We run machining cells and repair our own equipment. We need a floor-mounted, seven-axis industrial robot arm that stands beside a machine tool's door and loads parts through it.

1. Handle 50 kg at the tool flange, with the load's centre up to 150 mm ahead of the flange and 100 mm off its axis.
2. Reach 2,050 mm from the base axis to the wrist centre. The elbow must swing aside while the tool holds its place.
3. Top speeds: base 175 °/s, shoulder 140, elbow 165, wrist 255, 255 and 370, extra axis 130. The base sweeps at least 300°.
4. Repeat within 0.1 mm.
5. Carry 15 kg of our valves on the elbow. Bring two 10 mm air lines (5 bar) and twenty signal cores there, with nothing outside that can snag.
6. Coolant and swarf all day: IP67, 0 to 45 °C.
7. With the arm upright and facing forward, nothing that turns behind the base axis may pass 430 mm from it; a fence stands there.
8. At most 850 kg, for our one-tonne crane.
9. Floor: a 35 mm steel plate with M20 threads on a 410 mm square. Tool flange: ISO 9409-1-80-6-M8.
10. Supply: three-phase 200 V, 5 kW mean. Drives and safety circuits sit in a separate cabinet, outside this order.
11. Our fitters must change any motor by taking off covers only, and then restore the axis zero with simple gauges.
12. We take 150 a year. The works cost should be near €35,000 without the cabinet.
13. The maker is a sand foundry with a machine shop. It will pay for patterns and core boxes, but not for metal dies, and two fitters assemble.

The designer's answer:

**What the shoulder has to hold**

The worst static case is the arm stretched level. The load's centre lies √(325² + 100²) = 340 mm from the wrist centre, so it can be 900 + 1,001 + 340 = 2,241 mm from the shoulder axis J2. That gives 50 × 9.81 × 2.241 = 1,100 N m. I estimate the arm ahead of J2 at 345 kg, centred 0.7 m out: 2,370 N m. The valves on the elbow add 15 × 9.81 × 1.0 = 150 N m. Together that is about 3,600 N m.

A counterweight could take half of it. Behind the shoulder the fence leaves a lever of about 0.5 m, so it would weigh 1,800 / (9.81 × 0.5) = 367 kg. An arm of 745 kg would then break the 850 kg limit. A spring balancer is one more part to wear. I use neither: a 5.5 kW motor drives J2 through a 185:1 reducer rated at 3,720 N m. The margin is only 3%, so weight beyond the elbow is expensive.

**Where the seventh axis goes**

To move the elbow aside, the arm's upper half must roll about the lower arm's own length. A roll joint at the arm's foot would carry nearly the full 3,600 N m as tilting moment. Two thirds of the way up, with its output face 595 mm above J2, it carries about 1,900 N m on a unit rated for 4,000. The space below takes its motor and the cable's slack loop. This axis is J7; it sits between J2 and the elbow J3 and turns ±190°.

**Reach and the slim wrist**

The 150 mm shoulder offset, the 900 mm lower arm and √(990² + 150²) = 1,001 mm from elbow to wrist add up to 2,051 mm. Straightening the elbow takes 81° of the 85° that J3 has.

Motors at the wrist would be simplest for J5 and J6. Moving two motors of 4.4 kg about 1.05 m outward costs 91 N m at the shoulder, most of its margin, and their cables would have to cross J4's ±360°. I put all three wrist motors inside the elbow housing. J4 is driven there. J5 and J6 are driven by two concentric shafts through the forearm and by bevel gears. No wire passes J4.

**Seven drives, one by one**

Every joint has a bought cycloidal reducer whose own bearings carry the link. That saves a separate slewing bearing per joint, and no gear follows the reducer to add play at the output.

- J1 needs torque only to accelerate. About 640 kg m² (estimated) against a peak of 6,100 N m reaches 175 °/s in 0.32 s.
- J3 and J7 each hold about 1,000 N m with the forearm level, against 1,230 and 1,350 N m.
- J4 and J5 hold 50 × 9.81 × 0.34 = 167 N m plus about 10 for the wrist, against 230 and 220 N m.
- J6 holds 50 × 9.81 × 0.10 = 49 N m, against 145 N m.

The tightest motor speeds are J3, at 27.5 × 161 = 4,430 rpm of 4,500, and J6, at 61.7 × 80 = 4,930 rpm of 5,000. J6's motor must also follow J4 and J5. With both at full speed in the adding direction it would need 5,057 rpm, so J6 then drops to about 366 °/s.

J1, J7 and J4 have hollow reducers with a spur pair beside them. That leaves the centre free for cables in J1 and J7, and for the wrist shafts in J4.

**Iron near the floor, aluminium beyond the elbow**

At 150 a year, and without metal dies, sand casting suits the hollow links. Cores form the walls and cable ways. The seats are then milled and bored, so each casting needs draft, stock on its seats and holes to hold it on the machine. Three M12 screws on the turret deck and four under the lower arm's top flange would bear on cast skin, and slacken as it settles. Each has a spot face 0.5 mm deep.

The base is cast iron. Turret, lower arm, J7 housing and upper link are ductile iron: they take the stop pads' blows and the large screws, and lie close enough to J2 for their weight to matter less. Elbow housing, forearm and yoke are aluminium A356. The wrist neck is only 68 mm across, so that the yoke can bend round it by ±125°, and it stays in ductile iron.

The forearm is a 100 mm tube. Near its thick root the bore is about 83 mm and the static moment about 650 N m, which gives 650,000 / 51,600 = 13 MPa, against roughly 50 MPa that sand-cast A356 endures in fatigue. Stiffness matters there, not strength.

Flat lids are laser cut and need no tooling. The spur gears are 16MnCr5, hobbed, case-hardened and ground, because the J1 pair runs at π × 0.080 × 3,522 / 60 = 15 m/s.

**Cables that survive the turning**

The bundle climbs through a 55 mm liner in J1, crosses to the J2 axis, passes up through J7 and leaves along the J3 axis. It is clamped on both sides of each joint that it crosses, so that the twist spreads over a known length, with 250° a metre as the limit. J7 is the hardest case: 190° over 770 mm is 247° a metre. The air lines end in bulkhead unions on the elbow, and the signal cores in a 20-pole socket.

**Keeping coolant out and grease in**

Lids and covers sit on 1 mm nitrile gaskets squeezed to 0.8 mm. Most lids are 6.35 mm thick, so that they stay flat between screws; the two of 3.04 mm need screws less than 60 mm apart. O-rings seal the reducers and motors. The J2 cable opening has a face seal running on a stainless ring. Grease enters each reducer on one side and leaves on the other.

**Building it, and changing a motor**

The base, J1 reducer and turret go together first. The J2 drive and lower arm follow, then the roll joint, built on the bench and craned on. The elbow, forearm and finished wrist come next. The wrist shafts' tapered splines enter gears that still turn freely; only then do the three braked motors go in. Harness and covers are last.

The J1 motor lifts out upward, J2 and J3 slide out sideways, and the wrist motors leave through the elbow's rear opening. The brakes are in the motors, so the arm must be propped first. A pin resets J1. The other axes have reamed holes for a two-pin gauge.

The J7 motor is the exception. With its pinion and end screw it is 261 mm long, and the arm's side window is 216 mm high. As drawn, its change means craning off the roll joint. Before the arm is released, or its pattern and core boxes are ordered, the lower arm's side window and the hollow behind it must grow, and the cables and clamp beneath the motor must move aside, until the motor can drop clear of its seat and come out with its pinion. The model still lacks these changes. The stiffness that the arm loses and the twist of the moved cables have to be worked out too.

**Check against the brief**

1. 50 kg at the stated offset: to be tested. On estimated masses J2 has 3% in hand, which is less than their likely error. Before release, the moment must be summed from the model's masses; if it passes 3,720 N m, J2 needs a stronger reducer. Weigh the first castings.
2. Reach: met, 2,051 mm. Elbow aside: met, through J7.
3. Speeds: met for each axis alone; J6 falls about 1% short when J4 and J5 add to it. Base sweep: met, 330°.
4. Repeatability: to be tested. The small wrist gears may cost J6 about 1 arcminute.
5. Elbow load: to be tested with the 50 kg, as both draw on the same margin at J2. Services: met, with two 10 mm air lines and twenty cores inside the arm.
6. IP67 and temperature: to be tested.
7. Rear swing: met, 382 mm over the turret's ear.
8. Mass: met, 745 kg, to be confirmed on the scale.
9. Floor and tool interfaces: met, with four M20 bolts on a 410 mm square and six M8 threads on an 80 mm circle.
10. 200 V: met by all seven motors. 5 kW mean: to be tested on a real cycle.
11. Motor change: met for six motors, missed for J7. Zeroing: met.
12. Cost: not costed. Sand patterns, laser-cut lids and reducers that serve as joint bearings all help it, but castings, machining and bought parts must be priced before release.
13. Tooling: met; no casting needs a metal die, and the gaskets need only cheap steel-rule cutters. Two fitters for 150 arms a year: not shown; the assembly hours have to be worked out.

Two more weak spots are mine. Only J1, J2 and J3 have stop pads, so J7's cables rely on the controller's limits. That stays open: J7 needs a trailing stop for its 380°, or safety-rated limits in the cabinet, which the buyer has yet to confirm. Small voids are possible in a rear foot of the base, at the root of the upper link's rear stop and in the J1 motor cover; the first castings should be sectioned there. The foundry has to plan feeders or chills for these spots before it makes the patterns.

design.py (build123d, millimetres) builds the pieces and their assembly, and ends with product, the parts list, where each made piece names the folder of its shop programs. Its other words: bodies: what moves as one, the first standing still; joins: how the copies of a body hold; joints: a tree, each at 0 in the pose drawn; loops: pins that close a linkage; couples: gears, screws, belts and cables; cables: drawn only; order: each copy with the way it comes from, and how far; show: about six seconds of the product at work; stands: false if it is held, hung or bolted down; mounted: what a wall, door or bench holds; yearly: how many are made in a year; spec: the ratings, loads, sizes and flows of such a product; drives: what moves each axis; tools: tool points with their payload. Part 1 of 5:

FILE: design.py
"""Seven-axis handling robot, 50 kg, reach 2050. Axes from the floor: J1, J2, J7, J3, J4, J5, J6."""

import math
from functools import cache
from typing import NamedTuple

from build123d import *


# ---------------------------------------------------------------- kinds of size
# A place across an axis is (y, z) for "x", (x, z) for "y" and (x, y) for "z"; a level is measured along the axis.
# Outlines are corners (u, v, radius); chains are circles (u, v, radius) joined by tangents, anticlockwise.
PITCH = {3: 0.5, 4: 0.7, 5: 0.8, 6: 1, 8: 1.25, 10: 1.5, 12: 1.75, 16: 2, 20: 2.5}
CLEARANCE = {3: 3.4, 4: 4.5, 5: 5.5, 6: 6.6, 8: 9, 10: 11, 12: 13.5, 16: 17.5, 20: 22}  # ISO 273 medium
SPOT_FACE, SPOT_FACE_D = 0.5, {5: 11, 6: 12, 8: 17, 12: 20}  # under the heads of screws on castings


def point(axis, at, level):
    u, v = at
    return Vector({"x": (level, u, v), "y": (u, level, v), "z": (u, v, level)}[axis])


def polar(radius, angle, centre=(0, 0)):
    return centre[0] + radius * math.cos(math.radians(angle)), centre[1] + radius * math.sin(math.radians(angle))


def ring(diameter, count, first=0, centre=(0, 0)):
    return [polar(diameter / 2, first + 360 * k / count, centre) for k in range(count)]


def grid(us, vs):
    return [(u, v) for u in us for v in vs]


def rect(u0, u1, v0, v1, radius=0):
    return [(u0, v0, radius), (u1, v0, radius), (u1, v1, radius), (u0, v1, radius)]


def square(centre, side, radius=0):
    return rect(centre[0] - side / 2, centre[0] + side / 2, centre[1] - side / 2, centre[1] + side / 2, radius)


def border(corners, margin, across, up):
    """Evenly spaced places along the four sides of a rectangle."""
    (u0, v0, _), (u1, v1, _) = corners[0], corners[2]
    du, dv = (u1 - u0 - 2 * margin) / (across - 1), (v1 - v0 - 2 * margin) / (up - 1)
    return [(u0 + margin + i * du, v0 + margin + j * dv) for i in range(across) for j in range(up) if i in (0, across - 1) or j in (0, up - 1)]


class Holes(NamedTuple):
    """Like holes from one level to another: "drill", "tap", "ream" or "counterbore"."""
    axis: str
    places: list
    d: float
    start: float
    end: float
    kind: str = "drill"

    def about(self, centre):
        return self._replace(places=[(u + centre[0], v + centre[1]) for u, v in self.places])


class Seat(NamedTuple):
    """A machined bore from its mouth to its floor. A fit has a lead-in chamfer; a gland is a step at the mouth for an O-ring."""
    axis: str
    at: tuple
    d: float
    mouth: float
    floor: float
    fit: bool = True
    through: bool = False
    gland: bool = False


class Screws(NamedTuple):
    """A set of screws: their heads bear at one level, and the tapped piece begins at another."""
    axis: str
    places: list
    m: int
    length: int
    head: float
    face: float
    standard: str = "ISO4762"

    @property
    def way(self):
        return 1 if self.face > self.head else -1

    def clear(self):
        return Holes(self.axis, self.places, CLEARANCE[self.m], self.head, self.face)

    def tapped(self, to=None):
        end = self.head + self.way * (self.length + math.ceil(1.5 * PITCH[self.m]))
        return Holes(self.axis, self.places, self.m, self.face, end if to is None else to, "tap")

    def sunk(self, d, surface):
        return Holes(self.axis, self.places, d, surface, self.head, "counterbore")

    def spot_faces(self):
        return self.sunk(SPOT_FACE_D[self.m], self.head - self.way * SPOT_FACE)


class Round(NamedTuple):
    """A turned shape: outside and inside as level, diameter, level, diameter, ..., level."""
    outside: tuple
    inside: tuple = ()
    chamfer: float = 0.5


class Teeth(NamedTuple):
    module: float
    count: int
    start: float
    end: float

    @property
    def tip(self):
        return self.module * (self.count + 2)

    @property
    def root(self):
        return self.module * (self.count - 2.5)


class Pin(NamedTuple):
    """A dowel that clocks a piloted joint: half of it is pressed into one face, and half stands out one way into the other."""
    axis: str
    at: tuple
    size: tuple
    face: float
    way: int

    def pressed(self):
        return Holes(self.axis, [self.at], self.size[0], self.face, self.face - self.way * self.size[1] / 2, "ream")

    def slip(self):
        return Holes(self.axis, [self.at], self.size[0] + PRESS, self.face, self.face + self.way * (self.size[1] / 2 + 1), "ream")


class Motor(NamedTuple):
    """A flanged servo motor: pairs are (diameter, length), the key is (width, height, length, depth in the shaft)."""
    flange: tuple
    corners: float
    pilot: tuple
    circle: float
    screw: int
    shaft: tuple
    shoulder: tuple
    key: tuple
    end_thread: int
    stator: tuple
    rotor: tuple
    brake: tuple
    encoder: tuple
    plug: tuple


class Plate(NamedTuple):
    """A flat cover on its gasket, over a window in a casting."""
    corners: list
    window: list
    screws: Screws


class ORing(NamedTuple):
    """An O-ring in a groove: round a pilot of diameter d, or from d outward in a face that looks one way."""
    axis: str
    d: float
    level: float
    cord: float
    way: int = 0

    @property
    def bore(self):
        return self.d if self.way else round(self.d - 2 * SQUEEZED * self.cord, 1)


def lid_screws(axis, places, face, way, m=5, thin=False):
    """A thin lid keeps its gasket squeezed only where the screws stand under 60 apart."""
    return Screws(axis, places, m, 12 if thin else 16, face + way * (GASKET + (SHEET if thin else THICK_SHEET)), face, "ISO7380")


def blanking_screws(axis, places, m, length, skin, way):
    """Button heads that close threads in a cast face which looks one way."""
    head = skin - way * SPOT_FACE
    return Screws(axis, places, m, length, head, head - way * 0.01, "ISO7380")


# ---------------------------------------------------------------- axes
J2_AT = (-150, 600)  # on the turret
J3_AT = (0, 900)  # on the lower arm, from J2
J4_AT = (0, 150)  # on the elbow, from J3
FOREARM_LENGTH = 990
FLANGE_REACH = 175
WRIST_LENGTH = 165
J1_POSE, J2_POSE, J3_POSE = -6, 20, -17
CENTRE = (0, 0)

# ---------------------------------------------------------------- stock and fits
SHEET = 3.04
THICK_SHEET = 6.35
RUBBER_SHEET, SQUEEZED = 1, 0.8  # gaskets and O-rings are drawn free; they sit at this share of their thickness
GASKET = RUBBER_SHEET * SQUEEZED
GROOVE_WIDTH, MOTOR_CORD = 1.3, 1.5  # in cords; of the O-rings under the motors' flanges
SEAL_OVERSIZE, LIP_BEND = 0.3, 1
PLAY = 0.04  # pilots and slip fits: off the shaft
PILOT_PLAY = 0.1  # of the reducers' large pilots
PRESS = 0.02
BEARING_FIT = 0.01  # k5 on a shaft, N6 in a bore
BONDED_FIT = 0.03  # where a bearing's outer ring or a keyed hub slides on, and is held by retaining compound
RUN = 0.1  # inside bought units
LEAD_IN = 0.5
BACKLASH, MITRE_BACKLASH = 0.05, 0.04  # off each gear's teeth
COVER_WALL = 6
TOOLING_HOLE, TOOLING_RECESS, TOOLING_PLUG = 8.5, 6, 10  # hold a casting on the machine's table

# ---------------------------------------------------------------- motors
LARGE_MOTOR = Motor((180, 18), 230, (114.3, 4), 200, 12, (35, 79), (42, 6), (10, 8, 56, 5), 8, (176, 138), (104, 96), (150, 40), (100, 30), (40, 70))
MEDIUM_MOTOR = Motor((130, 12), 165, (110, 5), 145, 8, (24, 50), (30, 6), (8, 7, 32, 4), 6, (126, 130), (76, 92), (110, 40), (80, 30), (26, 50))
SMALL_MOTOR = Motor((80, 8), 104, (70, 3), 90, 6, (16, 30), (20, 4), (5, 5, 20, 3), 5, (78, 122), (46, 90), (72, 36), (52, 30), (21, 40))
J1_MOTOR_SEAT, J2_MOTOR_SEAT, J7_MOTOR_SEAT, J3_MOTOR_SEAT, WRIST_MOTOR_SEAT = 392, 40, 428, 28, -48
ENCODER_PLUG = (15, 14)  # M12
J3_MOTOR_TURN = 33  # its power plug lies in a corner of the cover

# ---------------------------------------------------------------- spur gears
J1_GEAR_TEETH, J1_PINION_TEETH = Teeth(2.5, 84, 286, 308), Teeth(2.5, 32, 83, 107)
J7_GEAR_TEETH, J7_PINION_TEETH = Teeth(2, 99, 462, 480), Teeth(2, 27, 33, 53)
J4_GEAR_TEETH, J4_PINION_TEETH = Teeth(1.5, 80, -111, -99), Teeth(1.5, 40, 50.5, 63.5)
J5_GEAR_TEETH, J5_PINION_TEETH = Teeth(1.5, 80, -96, -84), Teeth(1.5, 40, 35.5, 48.5)
J6_GEAR_TEETH, J6_PINION_TEETH = Teeth(1.5, 64, -81, -69), Teeth(1.5, 44, 20.5, 33.5)
WRIST_SPUR_TEETH = Teeth(2, 35, 74, 86)


def centre_distance(a, b):
    return a.module * (a.count + b.count) / 2


J1_MOTOR_ANGLE, J7_MOTOR_ANGLE = 23, -90
WRIST_STAGES = {"J4": (116, J4_GEAR_TEETH, J4_PINION_TEETH), "J5": (52, J5_GEAR_TEETH, J5_PINION_TEETH), "J6": (-12, J6_GEAR_TEETH, J6_PINION_TEETH)}  # motor's angle, gears
J1_MOTOR_AT = polar(centre_distance(J1_GEAR_TEETH, J1_PINION_TEETH), J1_MOTOR_ANGLE)
J7_MOTOR_AT = polar(centre_distance(J7_GEAR_TEETH, J7_PINION_TEETH), J7_MOTOR_ANGLE)
WRIST_MOTORS_AT = [polar(centre_distance(wheel, pinion), angle, J4_AT) for angle, wheel, pinion in WRIST_STAGES.values()]
SIDE_SHAFT_AT = (-centre_distance(WRIST_SPUR_TEETH, WRIST_SPUR_TEETH), 0)

# ---------------------------------------------------------------- cycloidal reducers: case, carrier, input
J1_SEAT, J1_OUTPUT, J1_PILOT, J1_CARRIER_D, J1_INPUT_D = 175, 270, 300, 280, 110
J2_SEAT, J2_OUTPUT, J2_PILOT, J2_CARRIER_D, J2_INPUT_D = -22, -100, 252, 222, 55
J7_SEAT, J7_OUTPUT, J7_PILOT, J7_CARRIER_D, J7_INPUT_D = 500, 595, 230, 215, 90
J3_SEAT, J3_OUTPUT, J3_PILOT, J3_CARRIER_D, J3_INPUT_D = -15, -85, 182, 160, 40
J4_SEAT, J4_OUTPUT, J4_PILOT, J4_CARRIER_D, J4_INPUT_D = -180, -242, 150, 136, 80
J5_SEAT, J5_OUTPUT, J5_PILOT, J5_CARRIER_D, J5_INPUT_D = 75, 37, 140, 118, 44
J6_SEAT, J6_OUTPUT, J6_PILOT, J6_CARRIER_D, J6_INPUT_D = -108, -155, 100, 88, 20
J1_CASE = (140, J1_PILOT - PILOT_PLAY, J1_SEAT, 352, 205, 310, 245)
J2_CASE = (-85, 252, -50, 295, J2_SEAT, J2_PILOT - PILOT_PLAY, 8)
J7_CASE = (488, J7_PILOT - PILOT_PLAY, J7_SEAT, 294, 526, 246, 582)
J3_CASE = (-72, 182, -35, 221, J3_SEAT, J3_PILOT - PILOT_PLAY, 4)
J4_CASE = (-232, 164, -192, 186, J4_SEAT, J4_PILOT - PILOT_PLAY, -160)
J5_CASE = (44, J5_PILOT - PILOT_PLAY, J5_SEAT, 170, 85, 132 - PILOT_PLAY, 105)
J6_CASE = (-159, 122, -125, 146, J6_SEAT, J6_PILOT - PILOT_PLAY, -103)
J2_FLOOR, J3_FLOOR = J2_CASE[-1] + 2, J3_CASE[-1] + 2  # the grease comes in behind these two
J1_CASE_RING, J1_CARRIER_RING = ORing("z", J1_PILOT, 168, 3), ORing("z", 224, J1_OUTPUT, 1.5, 1)
J2_CASE_RING, J2_CARRIER_RING = ORing("y", J2_PILOT, -14, 3), ORing("y", 205, J2_OUTPUT, 3, -1)
J7_CASE_RING, J7_CARRIER_RING = ORing("z", J7_PILOT, 494, 3), ORing("z", 200, J7_OUTPUT, 3, 1)
J3_CASE_RING, J3_CARRIER_RING = ORing("y", J3_PILOT, -8, 3), ORing("y", 145, J3_OUTPUT, 3, -1)
J4_CASE_RING, J4_CARRIER_RING = ORing("x", J4_PILOT, -174, 2), ORing("x", 129, J4_OUTPUT, 1.5, -1)
J5_CASE_RING, J5_CARRIER_RING = ORing("y", J5_PILOT, 68, 2), ORing("y", 80, J5_OUTPUT, 2, -1)
J5_CAP_RING, J6_CASE_RING = ORing("y", 132, 98, 2), ORing("x", J6_PILOT, -105.5, 1.5)
J2_INNER_RING, J3_INNER_RING = ORing("y", 130, J2_OUTPUT, 3, -1), ORing("y", 85, J3_OUTPUT, 2, -1)  # keep the grease from the carriers' screws
J2_CARRIER_BORE, J3_CARRIER_BORE = 44, 30
J6_CASE_FLATS, END_SHIELD = 130, 4
MITRE_ABUTMENT = 42.5  # from the wrist's centre to the face behind each large mitre gear's shim
J1_INPUT_SPAN, J2_INPUT_SPAN, J7_INPUT_SPAN, J3_INPUT_SPAN = (170, 290), (-60, 33.5), (476, 570), (-40, 21.5)
J4_INPUT_SPAN, J5_INPUT_SPAN, J6_INPUT_SPAN = (-225, -155), (MITRE_ABUTMENT, 105), (-140, -93)
J1_INPUT_BORE, J7_INPUT_BORE, J4_INPUT_BORE = 76, 62, 40

J1_CASE_SCREWS = Screws("z", ring(330, 24, 7.5), 12, 50, 205, J1_SEAT)
J1_CARRIER_SCREWS = Screws("z", [polar(122, a) for a in (60, 87, 114, 141, 168, 195, 255, 276, 297, 318, 339, 360)], 12, 130, 158, J1_OUTPUT)
TURRET_SCREWS = Screws("z", [polar(122, a) for a in (213, 225, 237)], 12, 90, 340 - SPOT_FACE, J1_OUTPUT)
J2_CASE_SCREWS = Screws("y", ring(274, 20, 9), 12, 50, -50, J2_SEAT)
J2_CARRIER_SCREWS = Screws("y", ring(164, 12, 15), 16, 50, -125, J2_OUTPUT)
J7_CASE_SCREWS = Screws("z", ring(274, 8, 22.5), 12, 50, 526, J7_SEAT)
J7_CARRIER_SCREWS = Screws("z", ring(180, 10), 12, 110, 505, J7_OUTPUT)
J3_CASE_SCREWS = Screws("y", ring(203, 16, 11.25), 10, 40, -35, J3_SEAT)
J3_CARRIER_SCREWS = Screws("y", ring(112, 12, 15), 12, 40, -105, J3_OUTPUT)
J4_CASE_SCREWS = Screws("x", ring(175, 12, 15), 6, 25, -192, J4_SEAT)
J4_CARRIER_SCREWS = Screws("x", ring(118, 8), 8, 20, -249, J4_OUTPUT)
J5_CASE_SCREWS = Screws("y", ring(156, 12), 6, 30, 91, J5_SEAT)
J5_CARRIER_SCREWS = Screws("y", [polar(51, a) for a in range(60, 301, 30)], 8, 65, 91, J5_OUTPUT)
J6_CASE_SCREWS = Screws("x", [p for first in (30, 45, 60) for p in ring(133, 4, first)], 5, 30, -125, J6_SEAT)
J6_CARRIER_SCREWS = Screws("x", ring(64, 12, 15), 6, 25, -168, J6_OUTPUT)
J1_GEAR_SCREWS = Screws("z", ring(93, 6), 8, 30, J1_GEAR_TEETH.end, J1_INPUT_SPAN[1])
J7_GEAR_SCREWS = Screws("z", ring(76, 6), 6, 25, J7_GEAR_TEETH.start, J7_INPUT_SPAN[0])
J4_GEAR_SCREWS = Screws("x", ring(68, 6), 5, 60, -105, J4_INPUT_SPAN[1])
DOWEL, SMALL_DOWEL = (10, 24), (6, 16)  # ISO 2338 m6
J1_PIN, J2_PIN = Pin("z", polar(122, 100), DOWEL, J1_OUTPUT, 1), Pin("y", (0, 82), DOWEL, J2_OUTPUT, -1)
J7_PIN, J3_PIN = Pin("z", (0, 88), DOWEL, J7_OUTPUT, 1), Pin("y", (0, 63), DOWEL, J3_OUTPUT, -1)
J4_PIN, J5_PIN = Pin("x", polar(56, 22.5), SMALL_DOWEL, J4_OUTPUT, -1), Pin("y", polar(50, 35), SMALL_DOWEL, J5_OUTPUT, 1)
J6_PIN = Pin("x", polar(36, 60), SMALL_DOWEL, J6_OUTPUT, 1)  # the wrist's reducers are closed behind, so their dowels are pressed into the neck and the tool flange


def motor_screws(motor, axis, centres, seat, way, length, turn=0):
    return Screws(axis, [p for c in centres for p in ring(motor.circle, 4, 45 + turn, c)], motor.screw, length, seat - way * motor.flange[1], seat)


J1_MOTOR_SCREWS = motor_screws(LARGE_MOTOR, "z", [J1_MOTOR_AT], J1_MOTOR_SEAT, -1, 35)
J2_MOTOR_SCREWS = motor_screws(LARGE_MOTOR, "y", [J2_AT], J2_MOTOR_SEAT, -1, 35)
J7_MOTOR_SCREWS = motor_screws(MEDIUM_MOTOR, "z", [J7_MOTOR_AT], J7_MOTOR_SEAT, 1, 25)
J3_MOTOR_SCREWS = motor_screws(MEDIUM_MOTOR, "y", [CENTRE], J3_MOTOR_SEAT, -1, 25, J3_MOTOR_TURN)
WRIST_MOTOR_SCREWS = motor_screws(SMALL_MOTOR, "x", WRIST_MOTORS_AT, WRIST_MOTOR_SEAT, -1, 16)

# ---------------------------------------------------------------- bearings and seals (bore, outside, width)
BEARING_16006, BEARING_6901, BEARING_6805 = (30, 55, 9), (12, 24, 6), (25, 37, 7)
BEARING_6807, BEARING_6808, BEARING_6001 = (35, 47, 7), (40, 52, 7), (12, 28, 8)
SEAL_70, SEAL_55, SEAL_40, SEAL_35 = (70, 90, 10), (55, 72, 8), (40, 55, 8), (35, 47, 7)  # DIN 3760 A
SEAL_30 = (30, 47, 7)  # DIN 3760 A, on the J5 drive shaft
J2_FACE_SEAL, J3_FACE_SEAL = (204, 224, 10), (164, 184, 10)
SEAL_TRACK = (190, 240, 1.52)  # the stainless ring on which the J2 face seal runs
J1_SEAL_LEVEL, J2_SEAL_LEVEL, J7_SEAL_LEVEL, J3_SEAL_LEVEL = 320, 24, 442, 13

# ---------------------------------------------------------------- base
ANCHOR_PITCH, DATUM = 410, 250
SOLE, FOOT_HEIGHT, FOOT_PAD_HEIGHT = (190, 4), 36, 42
FOOT = [(-252, -215, 15), (-215, -250, 15), (-90, -250, 15), (-35, -197, 20), (35, -197, 20), (90, -250, 15), (250, -250, 12), (250, -200, 0),
        (310, -200, 12), (310, 240, 15), (252, 240, 5), (240, 252, 12), (90, 252, 15), (35, 197, 20), (-35, 197, 20), (-90, 252, 15),
        (-215, 252, 15), (-252, 215, 15), (-252, 90, 15), (-197, 35, 20), (-197, -35, 20), (-252, -90, 15)]
BASE_DRUM = [(0, 20), (184, 20), (180, 148), (178, 150), (177.4, J1_SEAT), (0, J1_SEAT)]
BASE_BOX = [(100, -137, 15), (195, -137, 15), (240, -185, 15), (240, -247, 16), (340, -247, 15), (340, 108, 15), (100, 108, 15)]
BASE_BOX_HEIGHT, BASE_REAR = 188, 318
BASE_BOX_SLOPE = [(-130, 189), (-260, 162), (-260, 200), (-130, 200)]
BASE_FLOOR = 26
BASE_ROOM = [(0, BASE_FLOOR), (166, BASE_FLOOR, 6), (164, 118, 10), (140, 136), (0, 136)]
BASE_BOX_ROOM = [(90, -120, 10), (203, -120, 20), (256, -177, 20), (256, -230, 8), (304, -230, 8), (304, 92, 8), (90, 92, 10)]
FRONT_FOOT_PAD = [(-244, 160, 8), (-226, 146, 8), (-146, 226, 8), (-160, 244, 8), (-196, 242, 8), (-242, 196, 8)]
REAR_FOOT_PAD = [(205, 205, 24), (165, 229, 15)]
DRUM_PAD = rect(170, 219, -17, 17, 5)
DRUM_PAD_ANGLES, DRUM_PAD_HEIGHT = (65, 115, 155, 205, 245, 295), 48
BASE_STOP_STRIP, BASE_STOP_LEVEL = rect(181, 252, -100, 100, 8), 195
BASE_POST_AT, BASE_POST = (288, -98), (40, 215)
FLOOR_PLATE = 35  # the soles lie on the user's steel plate of this thickness, and the anchor bolts take all of its thread
ANCHOR_BOLTS = Screws("z", grid((-ANCHOR_PITCH / 2, ANCHOR_PITCH / 2), (-ANCHOR_PITCH / 2, ANCHOR_PITCH / 2)), 20, 80, FOOT_PAD_HEIGHT + 3, 0)
BOTTOM_RECESS, BOTTOM_OPENING = (330, 11), 280
BOTTOM_SCREWS = lid_screws("z", ring(304, 8), BOTTOM_RECESS[1], -1)
CONNECTOR_PLATE_CORNERS = rect(-238, 100, 12, 158, 8)
CONNECTOR_PLATE = Plate(CONNECTOR_PLATE_CORNERS, rect(-220, 82, 30, 140, 10), lid_screws("x", border(CONNECTOR_PLATE_CORNERS, 8, 5, 3), BASE_REAR, 1))
CONNECTORS_AT = [(53 - 62 * k, 85) for k in range(4)]
CONNECTOR_SIZE, CONNECTOR_CUTOUT, CONNECTOR_HOLES = (46, 114, 28), (36, 86), grid((-16, 16), (-51.5, 51.5))  # size 16B
CONNECTOR_DEPTH = 16
# Inserts: columns, rows and size of their contacts; fewer of the small ones are drawn
MAIN_INSERT, ARM_INSERT, SIGNAL_INSERT = ((-8, 8), (-26, 0, 26), 8), ((-9, 0, 9), range(-30, 31, 15), 4), ((-9, 0, 9), range(-30, 31, 12), 2.5)
BASE_AIR_AT = [(-192, 62), (-192, 108)]
BASE_SEATS = [Seat("z", CENTRE, 360, BASE_STOP_LEVEL, J1_SEAT, False), Seat("z", CENTRE, J1_PILOT, J1_SEAT, 126, through=True),
              Seat("z", CENTRE, BOTTOM_RECESS[0], SOLE[1], BOTTOM_RECESS[1], False)]

# ---------------------------------------------------------------- urethane stop pads
STOP_PAD, STOP_PAD_PITCH, STOP_PAD_WEB = (70, 40, 20), 40, 8
J1_STOP_AT, J1_STOP_FACE, J1_STOP_ANGLE = (215, 239), 15, 166.5
# The steel block that carries the J1 pads bends in a crash at speed, and is then changed
STOP_BLOCK, STOP_BLOCK_FOOT, STOP_BLOCK_ROOT = (66.7, 192), 216, 2.3
STOP_BLOCK_TOP = J1_STOP_AT[1] + STOP_PAD[1] / 2
STOP_BLOCK_SCREWS = Screws("z", grid((J1_STOP_AT[0] - 17, J1_STOP_AT[0] + 17), (-81, -54, 54, 81)), 10, 30, STOP_BLOCK_FOOT - 9, BASE_STOP_LEVEL)
J2_STOP_AT, J2_STOP_FACE = (46, 225), 35
J2_REAR_STOP_AT, J2_REAR_STOP_FACE = (20, -127), 529
J2_REAR_STOP_FRONT = J2_REAR_STOP_AT[0] - STOP_PAD[1] / 2  # clears the arm's pin lug while the front pad is squeezed
J3_STOP_AT, J3_STOP_FACE = (-157, -142), 150
J3_REAR_STOP_AT, J3_REAR_STOP_FACE = (-72, 785), 110  # on the upper link


def pad_screws(axis, at, face, way, turn=0):
    return Screws(axis, ring(STOP_PAD_PITCH, 2, turn, at), 6, 16, face + way * STOP_PAD_WEB, face)


J1_STOP_SCREWS = [pad_screws("y", J1_STOP_AT, way * J1_STOP_FACE, way) for way in (1, -1)]
J2_STOP_SCREWS = pad_screws("x", J2_STOP_AT, -J2_STOP_FACE, -1)
J2_REAR_STOP_SCREWS = pad_screws("z", J2_REAR_STOP_AT, J2_REAR_STOP_FACE, 1, 90)
J3_STOP_SCREWS = pad_screws("z", J3_STOP_AT, J3_STOP_FACE, -1, 90)
J3_REAR_STOP_SCREWS = pad_screws("x", J3_REAR_STOP_AT, J3_REAR_STOP_FACE, 1, 90)

# ---------------------------------------------------------------- turret
TURRET_BOTTOM, TURRET_DECK, TURRET_SIDE = 265, 340, 275
TURRET_DISC = [(0, TURRET_BOTTOM), (258, TURRET_BOTTOM), (260, TURRET_BOTTOM + 2), (258, TURRET_DECK, 20), (0, TURRET_DECK)]
TURRET_SKIRT = [(158, 260), (246, 260), (243, 316), (235, 324), (169, 324), (161, 316)]
TURRET_LUG_X, TURRET_LUG_WIDTH, TURRET_LUG_LEVEL = 100, 40, 305
CHEEK = [(*J2_AT, 158), (-320, 445, -62), (-243, 332, 15), (-7, 332, 15)]
CHEEK_SPAN = (-50, 178)
CHEEK_ROOM = [(*J2_AT, 141), (-320, 445, -79), (-229, 374, 12), (-21, 374, 12)]
WEB_ROOM = [(-58, 450), (22, 450), (22, 572, 8), (-14, 510, 80), (-58, 466, 6)]  # cores out the web between cheek and motor box
CHEEK_RIB = [(-244, 330), (-160, 330), (-215, 432, 10), (-244, 452, 6)]
TURRET_STOP_LUG = [(-245, 395), (-245, 498), (-288, 453), (-327, 430, 8), (-297, 402, 8)]
TURRET_TOP_PAD = rect(-262, -200, 700, 757, 5)
TURRET_PIN_LUG = rect(-306, -250, 512, 560, 10)
TURRET_EARS = [[(150, 170), (230, 100, 8), (308, 180, 10), (308, 240, 20), (250, 240, 8)], rect(215, 306, -120, -40, 18)]
TURRET_DOG_SPAN, TURRET_DOG_BOTTOM, TURRET_DOG_ROOT = (184, 248), 220, rect(-252, -150, -36, 36, 6)
MOTOR_BOX = [(25, -46, 20), (116, -95, 20), (243, -95, 20), (320, -20, 20), (320, 165, 20), (265, 240, 20), (60, 240, 20), (25, 205, 20)]
MOTOR_BOX_SPAN = (376, 618)
DUCT = [(-50, 325), (240, 325, 8), (240, 480, 8), (95, 480, 90), (47, J2_REAR_STOP_FACE), (J2_REAR_STOP_FRONT, J2_REAR_STOP_FACE),
        (J2_REAR_STOP_FRONT, 504, 15), (-50, 432, 15)]
DUCT_ROOM = [(-38, TURRET_DECK, 6), (228, TURRET_DECK, 6), (228, 468, 6), (-10, 468, 10), (-38, 427, 10)]
DUCT_FACE, DUCT_WINDOW = -232, rect(0, 155, 376, 458, 20)
J1_GEAR_ROOM, J1_PINION_ROOM = (222, 320), (94, 278, 376)
J1_GEAR_MOUTH = 219  # bored with the reducer's seat: it passes the centre gear and leaves a land inside the O-ring
BATTERY_FACE = -138
BATTERY_PLATE_CORNERS = rect(120, 238, 486, 614, 6)
BATTERY_PLATE = Plate(BATTERY_PLATE_CORNERS, rect(137, 221, 503, 597, 8), lid_screws("y", border(BATTERY_PLATE_CORNERS, 8, 3, 3), BATTERY_FACE, -1, thin=True))
TURRET_SEATS = [Seat("z", CENTRE, J1_CARRIER_D, TURRET_BOTTOM, J1_OUTPUT), Seat("z", CENTRE, SEAL_70[1], J1_SEAL_LEVEL, J1_SEAL_LEVEL + SEAL_70[2]),
                Seat("z", J1_MOTOR_AT, LARGE_MOTOR.pilot[0], J1_MOTOR_SEAT, J1_PINION_ROOM[2], through=True, gland=True),
                Seat("y", J2_AT, 298, CHEEK_SPAN[0], J2_SEAT, False), Seat("y", J2_AT, J2_PILOT, J2_SEAT, J2_FLOOR),
                Seat("y", J2_AT, 236, J2_MOTOR_SEAT + 3, J2_MOTOR_SEAT, False), Seat("y", J2_AT, LARGE_MOTOR.pilot[0], J2_MOTOR_SEAT, 33, gland=True),
                Seat("y", J2_AT, SEAL_55[1], 33, J2_SEAL_LEVEL), Seat("z", CENTRE, J1_GEAR_MOUTH, J1_OUTPUT, J1_PINION_ROOM[1], False, True)]

# ---------------------------------------------------------------- turret covers
COVER_FLANGE, CABLE_COVER_FLANGE = 9, 10
J1_COVER_HOOD = [(104, 50, 32), (160, -38, 32), (296, -38, 32), (296, 218, 32), (104, 218, 32)]
J1_COVER_TOP = 670
J1_COVER_CROWN = [(60, 590), (342, 590), (241, 709, 30), (200, J1_COVER_TOP, 20), (60, J1_COVER_TOP)]
J1_COVER_PLUG = blanking_screws("z", [(178, 97)], 8, 10, J1_COVER_TOP, 1)  # closes the port for the leak test
J1_COVER_SCREWS = Screws("z", [(35, -38), (35, 50), (35, 140), (50, 216), (118, 230), (192, 230), (258, 230), (310, 160), (310, 75), (310, -12),
                               (232, -85), (120, -85)], 6, 20, MOTOR_BOX_SPAN[1] + GASKET + COVER_FLANGE - SPOT_FACE, MOTOR_BOX_SPAN[1])
J2_COVER = [(*J2_AT, 158), (-320, 445, -62), (-243, 359, 15), (-7, 359, 15)]
J2_COVER_FOOT = [(*J2_AT, 137), (-208, 396, 22), (-92, 396, 22)]
J2_COVER_CROWN, J2_COVER_TOP = [(-150, 606, 72), (-196, 412, 20), (-104, 412, 20)], 262
J2_COVER_HOOD = [(170, 560), (250, 560), (293, 662, 25), (238, 730, 25), (170, 738)]
J2_COVER_SCREWS = Screws("y", [*(polar(149.5, a, J2_AT) for a in (0, 45, 90, 135, 180, 215)), (-249.5, 420), (-240, 353), (-125, 353), (-10, 353), (-0.5, 475)],
                         6, 20, CHEEK_SPAN[1] + GASKET + COVER_FLANGE - SPOT_FACE, CHEEK_SPAN[1])
CABLE_COVER = [(*J2_AT, 122), (-42, 363, 20), (230, 353, 10), (230, 472, 10), (165, 632, -150)]
CABLE_DOME = [(*J2_AT, 117), (-22, 406, 40), (182, 398, 32), (182, 440, 32), (150, 636, -164)]
CABLE_DOME_PLAN = [(-290, -200), (-290, -238), (-205, -306, 300), (-105, -348, 200), (78, -348, 30), (240, -252), (240, -200)]
CABLE_DOME_DRAFT = 11
CABLE_DOME_FACE = CABLE_DOME_PLAN[3][1]
BACK_PLATE_FACE = DUCT_FACE - THICK_SHEET
BACK_PLATE_BORE, BACK_PLATE_WINDOW = 150, rect(70, 155, 376, 458, 20)
BACK_PLATE_SCREWS = Screws("y", [(-25, 392), (-22, 440), (28, 492), (178, 392), (178, 444)], 8, 20, BACK_PLATE_FACE, DUCT_FACE)
CABLE_COVER_SCREWS = Screws("y", [*(polar(111, a, J2_AT) for a in (60, 110, 155, 205)), (-185, 480), (-129, 429), (-73, 378), (10, 353), (115, 353),
                                  (229, 356), (229, 410), (229, 466), (125, 477), (26, 546), (-37, 630)],
                            6, 16, BACK_PLATE_FACE - GASKET - CABLE_COVER_FLANGE + SPOT_FACE, BACK_PLATE_FACE)
BRACKET_SCREWS = blanking_screws("y", ring(56, 4, 0, (38, 433)), 5, 6, CABLE_DOME_FACE, -1)  # close the threads for a hose bracket

# ---------------------------------------------------------------- lower arm and J7 housing, from J2
ARM_FRONT, ARM_REAR, ARM_SIDE, ARM_TOP = -150, 100, -228, J7_MOTOR_SEAT
ARM_WALL = 14
ARM_WEB = -128  # as cast, with stock on the whole land for the J2 carrier's screws
J2_FACE_SEAL_LEVEL = DUCT_FACE + SEAL_TRACK[2] + J2_FACE_SEAL[2]
ARM_HUB = [(0, -64), (150, -64, 2), (150, -104, 12), (124, -150, 30), (121, ARM_SIDE + 2), (0, ARM_SIDE + 2)]
ARM_COLUMN = [(ARM_SIDE + 4, -4), (-100, -4, 25), (-100, 170, 30), (100, 350, 30), (100, 470), (ARM_SIDE + 4, 470)]
ARM_ROOM = [(-210, 60, 12), (ARM_WEB, 60, 12), (ARM_WEB, 115, 40), (-116, 176, 40), (86, 357, 20), (86, 398, 12), (-210, 398, 12)]
ARM_HUB_ROOM = [(0, ARM_WEB), (107, ARM_WEB, 6), (107, -210, 8), (0, -210)]
ARM_MOUTH, ARM_RELIEF, ARM_TOP_OPENING = 198, 120, rect(-122, 74, -198, 70, 14)
ARM_FLANGE_D, ARM_FLANGE_LEVEL = 298, 398
ARM_REAR_LUG, ARM_LUG_SPAN = [(90, 41), (150, 128, 8), (90, 200)], (-146, -108)  # its underside lies flat on the rear pad
ARM_PIN_LUG, ARM_HEEL = rect(-153, -100, -84, -38, 14), [(-20, -110), (40, -110), (-8, -158, 12)]
ARM_STOP_RIB = [(-80, 200), (84, 200, 8), (84, 345), (-80, 215)]
ARM_SIDE_PLATE_CORNERS = rect(-102, 90, 152, 412, 10)
ARM_SIDE_PLATE = Plate(ARM_SIDE_PLATE_CORNERS, rect(-80, 68, 174, 390, 14), lid_screws("y", border(ARM_SIDE_PLATE_CORNERS, 11, 4, 4), ARM_SIDE, -1))
ARM_FRONT_PLATE = Plate([(-92, 258, 10), (-4, 258, 10), (92, 345, 10), (92, 422, 10), (-92, 422, 10)],
                        [(-70, 285, 10), (-12, 285, 10), (70, 360, 10), (70, 396, 10), (-70, 396, 10)],
                        lid_screws("x", [(-81, 270), (-9, 270), (40, 314), (81, 352), (81, 411), (0, 411), (-81, 411), (-81, 340)], ARM_FRONT - 4, -1))
ARM_SEATS = [Seat("y", CENTRE, 258, -64, -94, False), Seat("y", CENTRE, J2_CARRIER_D, -94, J2_OUTPUT),
             Seat("y", CENTRE, J2_FACE_SEAL[1], ARM_SIDE, J2_FACE_SEAL_LEVEL), Seat("y", CENTRE, 192, ARM_WEB, J2_CARRIER_SCREWS.head, False)]
J7_PLATE = [(ARM_FRONT, -226, 20), (-50, -226, 5), (-25, -252, 12), (25, -252, 12), (50, -226, 5), (ARM_REAR, -226, 20), (ARM_REAR, 100, 20),
            (0, 100, 0), (0, 146, 5), (ARM_FRONT, 146, 20)]
J7_PLATE_TOP, J7_DRUM_D, J7_GEAR_ROOM = 450, 299, 212
J7_PINION_BULGE = [(0, -126, 58), (52, -110, 30), (-52, -110, 30)]
J7_HOUSING_SCREWS = Screws("z", [(-132, -208), (-45, -212), (45, -212), (86, -168), (-136, -112), (-136, 86)], 12, 40, J7_PLATE_TOP - 1, ARM_TOP)
J7_FLANGE_SCREWS = Screws("z", [polar(132, a) for a in (-10, 10, 80, 100)], 12, 50, ARM_FLANGE_LEVEL + SPOT_FACE, ARM_TOP)
J7_DOWELS_AT = [(-136, -160), (128, 40)]
J7_HOUSING_SEATS = [Seat("z", CENTRE, J7_PILOT, J7_SEAT, 486), Seat("z", CENTRE, SEAL_55[1], J7_PLATE_TOP, J7_SEAL_LEVEL),
                    Seat("z", CENTRE, 60, J7_SEAL_LEVEL, ARM_TOP, False, True),
                    Seat("z", J7_MOTOR_AT, MEDIUM_MOTOR.pilot[0], ARM_TOP, ARM_TOP + 6, gland=True), Seat("z", J7_MOTOR_AT, 64, ARM_TOP + 6, 492, False)]

# ---------------------------------------------------------------- upper link, from J2
LINK_BOTTOM, LINK_TOP, LINK_SIDE = 590, 730, -208
LINK_DRUM = [(0, LINK_BOTTOM), (121, LINK_BOTTOM, 2), (118, LINK_TOP, 16), (0, LINK_TOP)]
LINK_COLUMN = [(0, 628), (0, LINK_TOP - 1), (-95, LINK_TOP - 1, 35), (-95, 890), (LINK_SIDE + 3, 890), (LINK_SIDE + 3, 628, 22)]
LINK_HALF_WIDTH, LINK_BLEND = 112, 10
LINK_HEAD = [(0, -48), (115, -48, 2), (115, LINK_SIDE, 2), (0, LINK_SIDE)]
LINK_DRUM_ROOM = [(0, J7_OUTPUT - 10), (56, J7_OUTPUT - 10), (56, 630, 5), (105, 630, 8), (104, 716, 10), (0, 716)]
LINK_ROOM = [(-20, 642, 10), (-20, 715, 10), (-110, 715, 48), (-110, 880, 10), (-191, 880, 10), (-191, 642, 10)]
LINK_HEAD_ROOM, LINK_MOUTH, LINK_RELIEF = [(0, -108), (100, -108, 8), (100, -193, 8), (0, -193)], 150, 76
LINK_STOP_LUG = [(-100, 735), (-100, 856), (-155, 835, 6), (-175, 770, 6)]
LINK_REAR_STOP_LUG = rect(-125, -50, 724, 826, 4)
LINK_PLATE_CORNERS = rect(-100, 100, 630, 750, 10)
LINK_PLATE = Plate(LINK_PLATE_CORNERS, rect(-80, 80, 652, 728, 12), lid_screws("y", border(LINK_PLATE_CORNERS, 10, 3, 2), -215, -1))
LINK_SEATS = [Seat("z", CENTRE, J7_CARRIER_D, LINK_BOTTOM, J7_OUTPUT), Seat("y", J3_AT, 188, -48, -79, False),
              Seat("y", J3_AT, J3_CARRIER_D, -79, J3_OUTPUT), Seat("y", J3_AT, J3_FACE_SEAL[1], LINK_SIDE, LINK_SIDE + 6),
              Seat("y", J3_AT, 136, -108, J3_CARRIER_SCREWS.head, False)]

# ---------------------------------------------------------------- elbow, from J3
ELBOW_REAR, ELBOW_FAR_SIDE, ELBOW_NEAR_SIDE, ELBOW_INLET_FACE = 150, 155, -105, -180
ELBOW_WALL = 10
ELBOW_BARREL_SPAN = (-35, 170)
ELBOW_BARREL = [(0, -35), (125, -35, 4), (119, 170), (0, 170)]
ELBOW_SIDE_VIEW = [(-176, 50, 20), (-100, 10), (100, 10), (170, 55), (170, 300), (70, 300, 70), (0, 335, 60), (-176, 335, 12)]
ELBOW_END_VIEW = [(-33, 0), (ELBOW_FAR_SIDE, 0), (ELBOW_FAR_SIDE, 286, 8), (116, 292, 8), (72, 345), (ELBOW_NEAR_SIDE - 20, 345),
                  (ELBOW_NEAR_SIDE - 20, 126), (-33, 126, 10)]
ELBOW_SCOOP = [(-200, 10), (-134, 10, 16), (-126, 200), (-200, 200)]
ELBOW_INLET = [(-90, J3_STOP_FACE), (-90, 333), (-142, 330, 8), (-146, 306, 4), (ELBOW_INLET_FACE, 304), (ELBOW_INLET_FACE, J3_STOP_FACE)]
ELBOW_INLET_SPAN, ELBOW_INLET_WINDOW = (-175, -55), rect(-157, -73, 180, 286, 14)
ELBOW_SIDE_PAD = [(84, 128, 5), (148, 128, 5), (148, 292, 5), (84, 292, 5), (84, 248, 5), (138, 248, 10), (138, 162, 10), (84, 162, 5)]
ELBOW_NOSE_D, ELBOW_THROAT = 190, 128
WRIST_GEAR_ROOM, GEAR_ROOM_GAP, GEAR_ROOM_WALL = (-121, -63), 4.5, 8
ELBOW_ANVIL = rect(64, ELBOW_REAR, ELBOW_NEAR_SIDE, -22, 6)  # a thicker floor where the rear J3 pad strikes
ELBOW_REAR_PLATE = Plate([(-28, 50, 8), (152, 50, 8), (152, 282, 8), (110, 297, 8), (-102, 297, 8), (-102, 130, 8), (-28, 130, 8)],
                         [(-13, 68, 8), (138, 68, 8), (138, 268, 8), (104, 281, 8), (-88, 281, 8), (-88, 146, 8), (-13, 146, 20)],
                         lid_screws("x", [(-20, 58), (35, 58), (90, 58), (145, 58), (145, 130), (145, 200), (145, 272), (95, 289), (30, 289), (-32, 289),
                                          (-94, 288), (-95, 212), (-94, 138), (-23, 135)], ELBOW_REAR, 1))
OUTLET_PLATE_CORNERS = rect(-108, 112, 138, 280, 8)
OUTLET_PLATE = Plate(OUTLET_PLATE_CORNERS, rect(-30, 94, 156, 262, 10), lid_screws("y", border(OUTLET_PLATE_CORNERS, 8, 4, 3), 160, 1))
OUTLET_AIR_AT = [(14, 188), (72, 188)]
ELBOW_FRONT = ELBOW_SIDE_VIEW[0][0]
ELBOW_PLUG = blanking_screws("x", [(-62, 238)], 5, 6, ELBOW_FRONT, -1)  # closes the thread for a hose bracket
USER_SOCKET_AT = (112, 86)  # on the rear plate
J3_COVER_D, J3_COVER_TOP = 236, 288
J3_COVER_HOOD = [(0, 0, 88), (70, -46, 26), (70, 46, 26)]
J3_COVER_CROWN = [(-120, 150), (120, 150), (120, 228), (60, J3_COVER_TOP, 20), (-120, J3_COVER_TOP)]
J3_COVER_PLUG = blanking_screws("y", [(0, 56)], 8, 10, J3_COVER_TOP, 1)  # closes the port for the leak test
J3_COVER_SCREWS = Screws("y", ring(219, 8, 0), 5, 20, ELBOW_BARREL_SPAN[1] + GASKET + COVER_FLANGE - SPOT_FACE, ELBOW_BARREL_SPAN[1])
ELBOW_SEATS = [Seat("y", CENTRE, 224, ELBOW_BARREL_SPAN[0], J3_SEAT, False), Seat("y", CENTRE, J3_PILOT, J3_SEAT, J3_FLOOR),
               Seat("y", CENTRE, 170, J3_MOTOR_SEAT + 3, J3_MOTOR_SEAT, False), Seat("y", CENTRE, MEDIUM_MOTOR.pilot[0], J3_MOTOR_SEAT, 22, gland=True),
               Seat("y", CENTRE, SEAL_40[1], 22, J3_SEAL_LEVEL), Seat("x", J4_AT, J4_PILOT, J4_SEAT, -158),
               Seat("x", J4_AT, BEARING_6805[1] + BONDED_FIT, WRIST_GEAR_ROOM[1], -55), Seat("x", J4_AT, 33, -55, -53, False),
               *(Seat("x", at, SMALL_MOTOR.pilot[0], WRIST_MOTOR_SEAT, WRIST_GEAR_ROOM[1], through=True, gland=True) for at in WRIST_MOTORS_AT)]

# ---------------------------------------------------------------- elbow cable duct, from J3
ELBOW_DUCT_BACK, ELBOW_DUCT_FACE = -212, -305
ELBOW_DUCT_DISH = [(0, ELBOW_DUCT_BACK), (130, ELBOW_DUCT_BACK, 2), (129, -230, 8), (70, -280), (0, -280)]
TEARDROP = [(0, 0, 80), (-99, 172, 53)]
ELBOW_DUCT_HOOD = [(-185, 152), (-185, 290), (-272, 288, 14), (-290, 262, 14), (-290, 152)]
ELBOW_DUCT_FLANGE = rect(*ELBOW_INLET_SPAN, J3_STOP_FACE, 304, 6)
DUCT_PAD, DUCT_PAD_FACE, DUCT_PAD_HOLES = rect(-142, -88, 234, 256, 5), -295, grid((-130, -100), (245,))
ELBOW_DUCT_SCREWS = Screws("y", [(-168, 180), (-168, 238), (-168, 296), (-115, 296), (-62, 296), (-62, 238)], 5, 20,
                           ELBOW_INLET_FACE - GASKET - COVER_FLANGE + SPOT_FACE, ELBOW_INLET_FACE)
DUCT_WALL = 7
# The flange's lower edge is screwed from inside, through the lid's opening
INNER_DUCT_SCREWS = Screws("y", grid((-126, -84), (169,)), 5, 20, ELBOW_DUCT_HOOD[0][0] - DUCT_WALL + SPOT_FACE, ELBOW_INLET_FACE)
DUCT_LID_SCREWS = lid_screws("y", [*(polar(72, a) for a in (0, 240, 300)), (36, 71), (-14, 136), (-77, 0), (-108, 75),
                                   *(polar(45, a, TEARDROP[1][:2]) for a in (40, 120, 200))], ELBOW_DUCT_FACE, -1)

# ---------------------------------------------------------------- forearm, along J4 from above J3
FOREARM_ROOT, FOREARM_END = -258, WRIST_LENGTH - FOREARM_LENGTH
FOREARM_SPIGOT, WRIST_SPIGOT = 96, 75
FOREARM_TUBE = [(0, FOREARM_ROOT), (86, FOREARM_ROOT), (86, -280), (61, -280, 5), (55, -362, 3), (50, -366, 3), (50, -715, 60), (40, -775, 20),
                (41, -800), (0, -800)]
FOREARM_BORE = [(0, FOREARM_ROOT), (45, FOREARM_ROOT), (45, -340, 30), (41, -370, 30), (41, -712, 40), (30, -775, 20), (22, -800), (22, FOREARM_END - 5),
                (0, FOREARM_END - 5)]
WRIST_FLANGE_SIDE, WRIST_FLANGE_CORNERS = 112, 130
FOREARM_PADS = [[(-652, 0, 22), (-608, 0, 22)], [(-422, 0, 22), (-418, 0, 22)]]
FOREARM_TOP_PAD = rect(-642, -618, 20, 53, 4)
FOREARM_PAD_LEVEL, FOREARM_PAD_HOLES = 55, grid((-650, -630, -610, -420), (-10, 10))
FOREARM_SCREWS = Screws("x", ring(152, 16, 11.25), 8, 40, -280, FOREARM_ROOT)
WRIST_SCREWS = Screws("x", [p for first in (35, 55) for p in ring(112, 4, first)], 8, 40, FOREARM_END - 24, FOREARM_END)
HUB_PIN, WRIST_PIN = Pin("x", (0, 76), SMALL_DOWEL, FOREARM_ROOT, -1), Pin("x", (0, 44), SMALL_DOWEL, FOREARM_END, -1)
J4_HUB = Round((FOREARM_ROOT - 5, FOREARM_SPIGOT - PLAY, FOREARM_ROOT, 172, -238),
               (FOREARM_ROOT - 5, SEAL_30[1], FOREARM_ROOT - 5 + SEAL_30[2], 42, J4_OUTPUT, J4_CARRIER_D, -238))

# ---------------------------------------------------------------- wrist, from its centre
NECK = [(0, 0), (34, 0), (34, 126, 25), (48, 142), (48, 150), (0, 150)]
NECK_HEAD_SIDE = -44

NECK_BEARING_LEVEL = NECK_HEAD_SIDE + SEAL_35[2]  # behind its lip seal
NECK_HEAD = [(0, NECK_HEAD_SIDE), (44, NECK_HEAD_SIDE, 8), (44, 24), (63, 24, 2), (63, 40), (0, 40)]
# The sleeve's flange stands 1 off the neck, so that its screws clamp the 16006's outer ring; the mesh is set on the bench, without the forearm
SLEEVE_SCREWS = Screws("x", ring(65, 4, 45), 4, 12, WRIST_LENGTH - 10, WRIST_LENGTH - 15)
NECK_ROOM_D, NECK_SIDE_BORE = 52, 42
# The bearing's shoulder is a cast collar, milled out to pass the large mitre gear, which runs in a wider room behind it
NECK_COLLAR_D, NECK_COLLAR_BACK, NECK_GEAR_ROOM_D = 48, 35, 55
NECK_SEATS = [Seat("x", CENTRE, WRIST_SPIGOT, WRIST_LENGTH, SLEEVE_SCREWS.face), Seat("x", CENTRE, BEARING_16006[1], SLEEVE_SCREWS.face, MITRE_ABUTMENT),
              Seat("x", CENTRE, NECK_ROOM_D, MITRE_ABUTMENT, NECK_COLLAR_BACK, False, True), Seat("y", CENTRE, J5_CARRIER_D, 40, J5_OUTPUT),
              Seat("y", CENTRE, BEARING_6807[1] - BEARING_FIT, NECK_HEAD_SIDE, NECK_BEARING_LEVEL + BEARING_6807[2])]
YOKE_PLATE, YOKE_PLATE_BACK = rect(-58, 72, -69, 69, 8), -93
YOKE_RING, YOKE_RING_SPAN = [(0, 0, 87), (-106, 219, -150), (-106, 67, 2), (-106, -67, 2), (-106, -219, -150)], (50, J5_SEAT)
YOKE_OVAL, YOKE_OVAL_SPAN = [(0, 0, 56), (*SIDE_SHAFT_AT, 52)], (-92, -50)
YOKE_NOSE = [(*SIDE_SHAFT_AT, 22.5), (-94, 58, 4), (-94, -58, 4)]
YOKE_BOSS_D, YOKE_BOSS_FACE = 70, NECK_HEAD_SIDE - 1  # both faces of this gap are machined
NECK_SWING = (135, 19.5)  # the yoke's nose keeps 4.5 off the neck's cast flange
YOKE_POCKET, YOKE_POCKET_FLOOR, CARTRIDGE_LAND = [(0, 0, 40), (*SIDE_SHAFT_AT, 40)], -71.5, -62
CARTRIDGE_D = BEARING_6807[0]
YOKE_SEATS = [Seat("y", CENTRE, J5_PILOT, J5_SEAT, YOKE_RING_SPAN[0], through=True), Seat("x", CENTRE, J6_PILOT, J6_SEAT, -102),
              Seat("x", CENTRE, 36, -102, -74, False),
              *(Seat("y", at, 64, YOKE_POCKET_FLOOR, CARTRIDGE_LAND, False) for at in (CENTRE, SIDE_SHAFT_AT)),
              Seat("y", CENTRE, CARTRIDGE_D, CARTRIDGE_LAND, YOKE_BOSS_FACE, through=True), Seat("y", SIDE_SHAFT_AT, CARTRIDGE_D, CARTRIDGE_LAND, -4)]
WRIST_COVER_SCREWS = lid_screws("y", [*(polar(48, a) for a in range(-90, 91, 45)), (-35, 47), (-35, -47),
                                      *(polar(46, a, SIDE_SHAFT_AT) for a in range(90, 271, 45))], YOKE_OVAL_SPAN[0], -1, 4, thin=True)
CARTRIDGE_SCREWS = Screws("y", [p for at in (CENTRE, SIDE_SHAFT_AT) for p in ring(48, 4, 45, at)], 4, 12, -67, CARTRIDGE_LAND)
J5_CAP = [(66, 85.5), (66.5, 85), (85, 85), (85, 90.5), (84.5, 91), (72, 91), (72, 110), (58, 118), (0, 118), (0, 107), (66, 107)]
# Tool flange: ISO 9409-1-80-6-M8
TOOL_FLANGE = Round((-FLANGE_REACH, 100, J6_OUTPUT + 2), (-FLANGE_REACH, 50, 6.5 - FLANGE_REACH, 40, J6_OUTPUT, J6_CARRIER_D, J6_OUTPUT + 2))
TOOL_THREADS = Holes("x", ring(80, 6, 30), 8, -FLANGE_REACH, 12 - FLANGE_REACH, "tap")
TOOL_DOWELS = Holes("x", ring(80, 2), 8, -FLANGE_REACH, 8 - FLANGE_REACH, "ream")

# ---------------------------------------------------------------- gear blanks, shafts and tubes
KEY_3, KEY_4, SPUR_KEY = (3, 3, 8, 1.8), (4, 4, 10, 2.5), (4, 4, 14, 2.5)  # DIN 6885 A
# The long shafts end in tapered involute splines; that of J6 enters its gear 13 before that of J5.
J5_SPLINE, J6_SPLINE = Teeth(1, 26, FOREARM_LENGTH - 123, FOREARM_LENGTH - 99), Teeth(0.7, 18, FOREARM_LENGTH - 93, FOREARM_LENGTH - 56)
SPLINE_TAPER, SPLINE_RELIEF = 4, (12, 0.4)  # the hob's run-out: its length, and how much thinner than the root it is
END_FLOAT = 0.3  # of the three gears in the elbow
# Their three bearings are pressed onto the J6 and J5 gears on the bench; the outer rings slide into their seats, so no press force crosses the balls.
J1_GEAR = Round((J1_GEAR_TEETH.start, J1_GEAR_TEETH.tip, J1_GEAR_TEETH.end), (J1_GEAR_TEETH.start, J1_INPUT_D, J1_INPUT_SPAN[1], J1_INPUT_BORE, J1_GEAR_TEETH.end))
J7_GEAR = Round((J7_GEAR_TEETH.start, J7_GEAR_TEETH.tip, J7_GEAR_TEETH.end), (J7_GEAR_TEETH.start, J7_INPUT_BORE, J7_INPUT_SPAN[0], J7_INPUT_D, J7_GEAR_TEETH.end))
J4_GEAR = Round((-158, 88, J4_GEAR_TEETH.start, J4_GEAR_TEETH.tip, J4_GEAR_TEETH.end), (-158, J4_INPUT_D, J4_INPUT_SPAN[1], 48, -106 - END_FLOAT, BEARING_6808[1] + BONDED_FIT, J4_GEAR_TEETH.end))
J5_GEAR = Round((-121, 39, -106, BEARING_6808[0] + BEARING_FIT, -99, 43, J5_GEAR_TEETH.start, J5_GEAR_TEETH.tip, J5_GEAR_TEETH.end),
                (-121, 24.5, -93, 34, -91, BEARING_6805[1] + BONDED_FIT, J5_GEAR_TEETH.end))
J6_GEAR = Round((-91, BEARING_6805[0] + BEARING_FIT, -84, 28, J6_GEAR_TEETH.start, J6_GEAR_TEETH.tip, J6_GEAR_TEETH.end, 28, -62, BEARING_6805[0] + BEARING_FIT, -55),
                (-91, 11.5, -55))
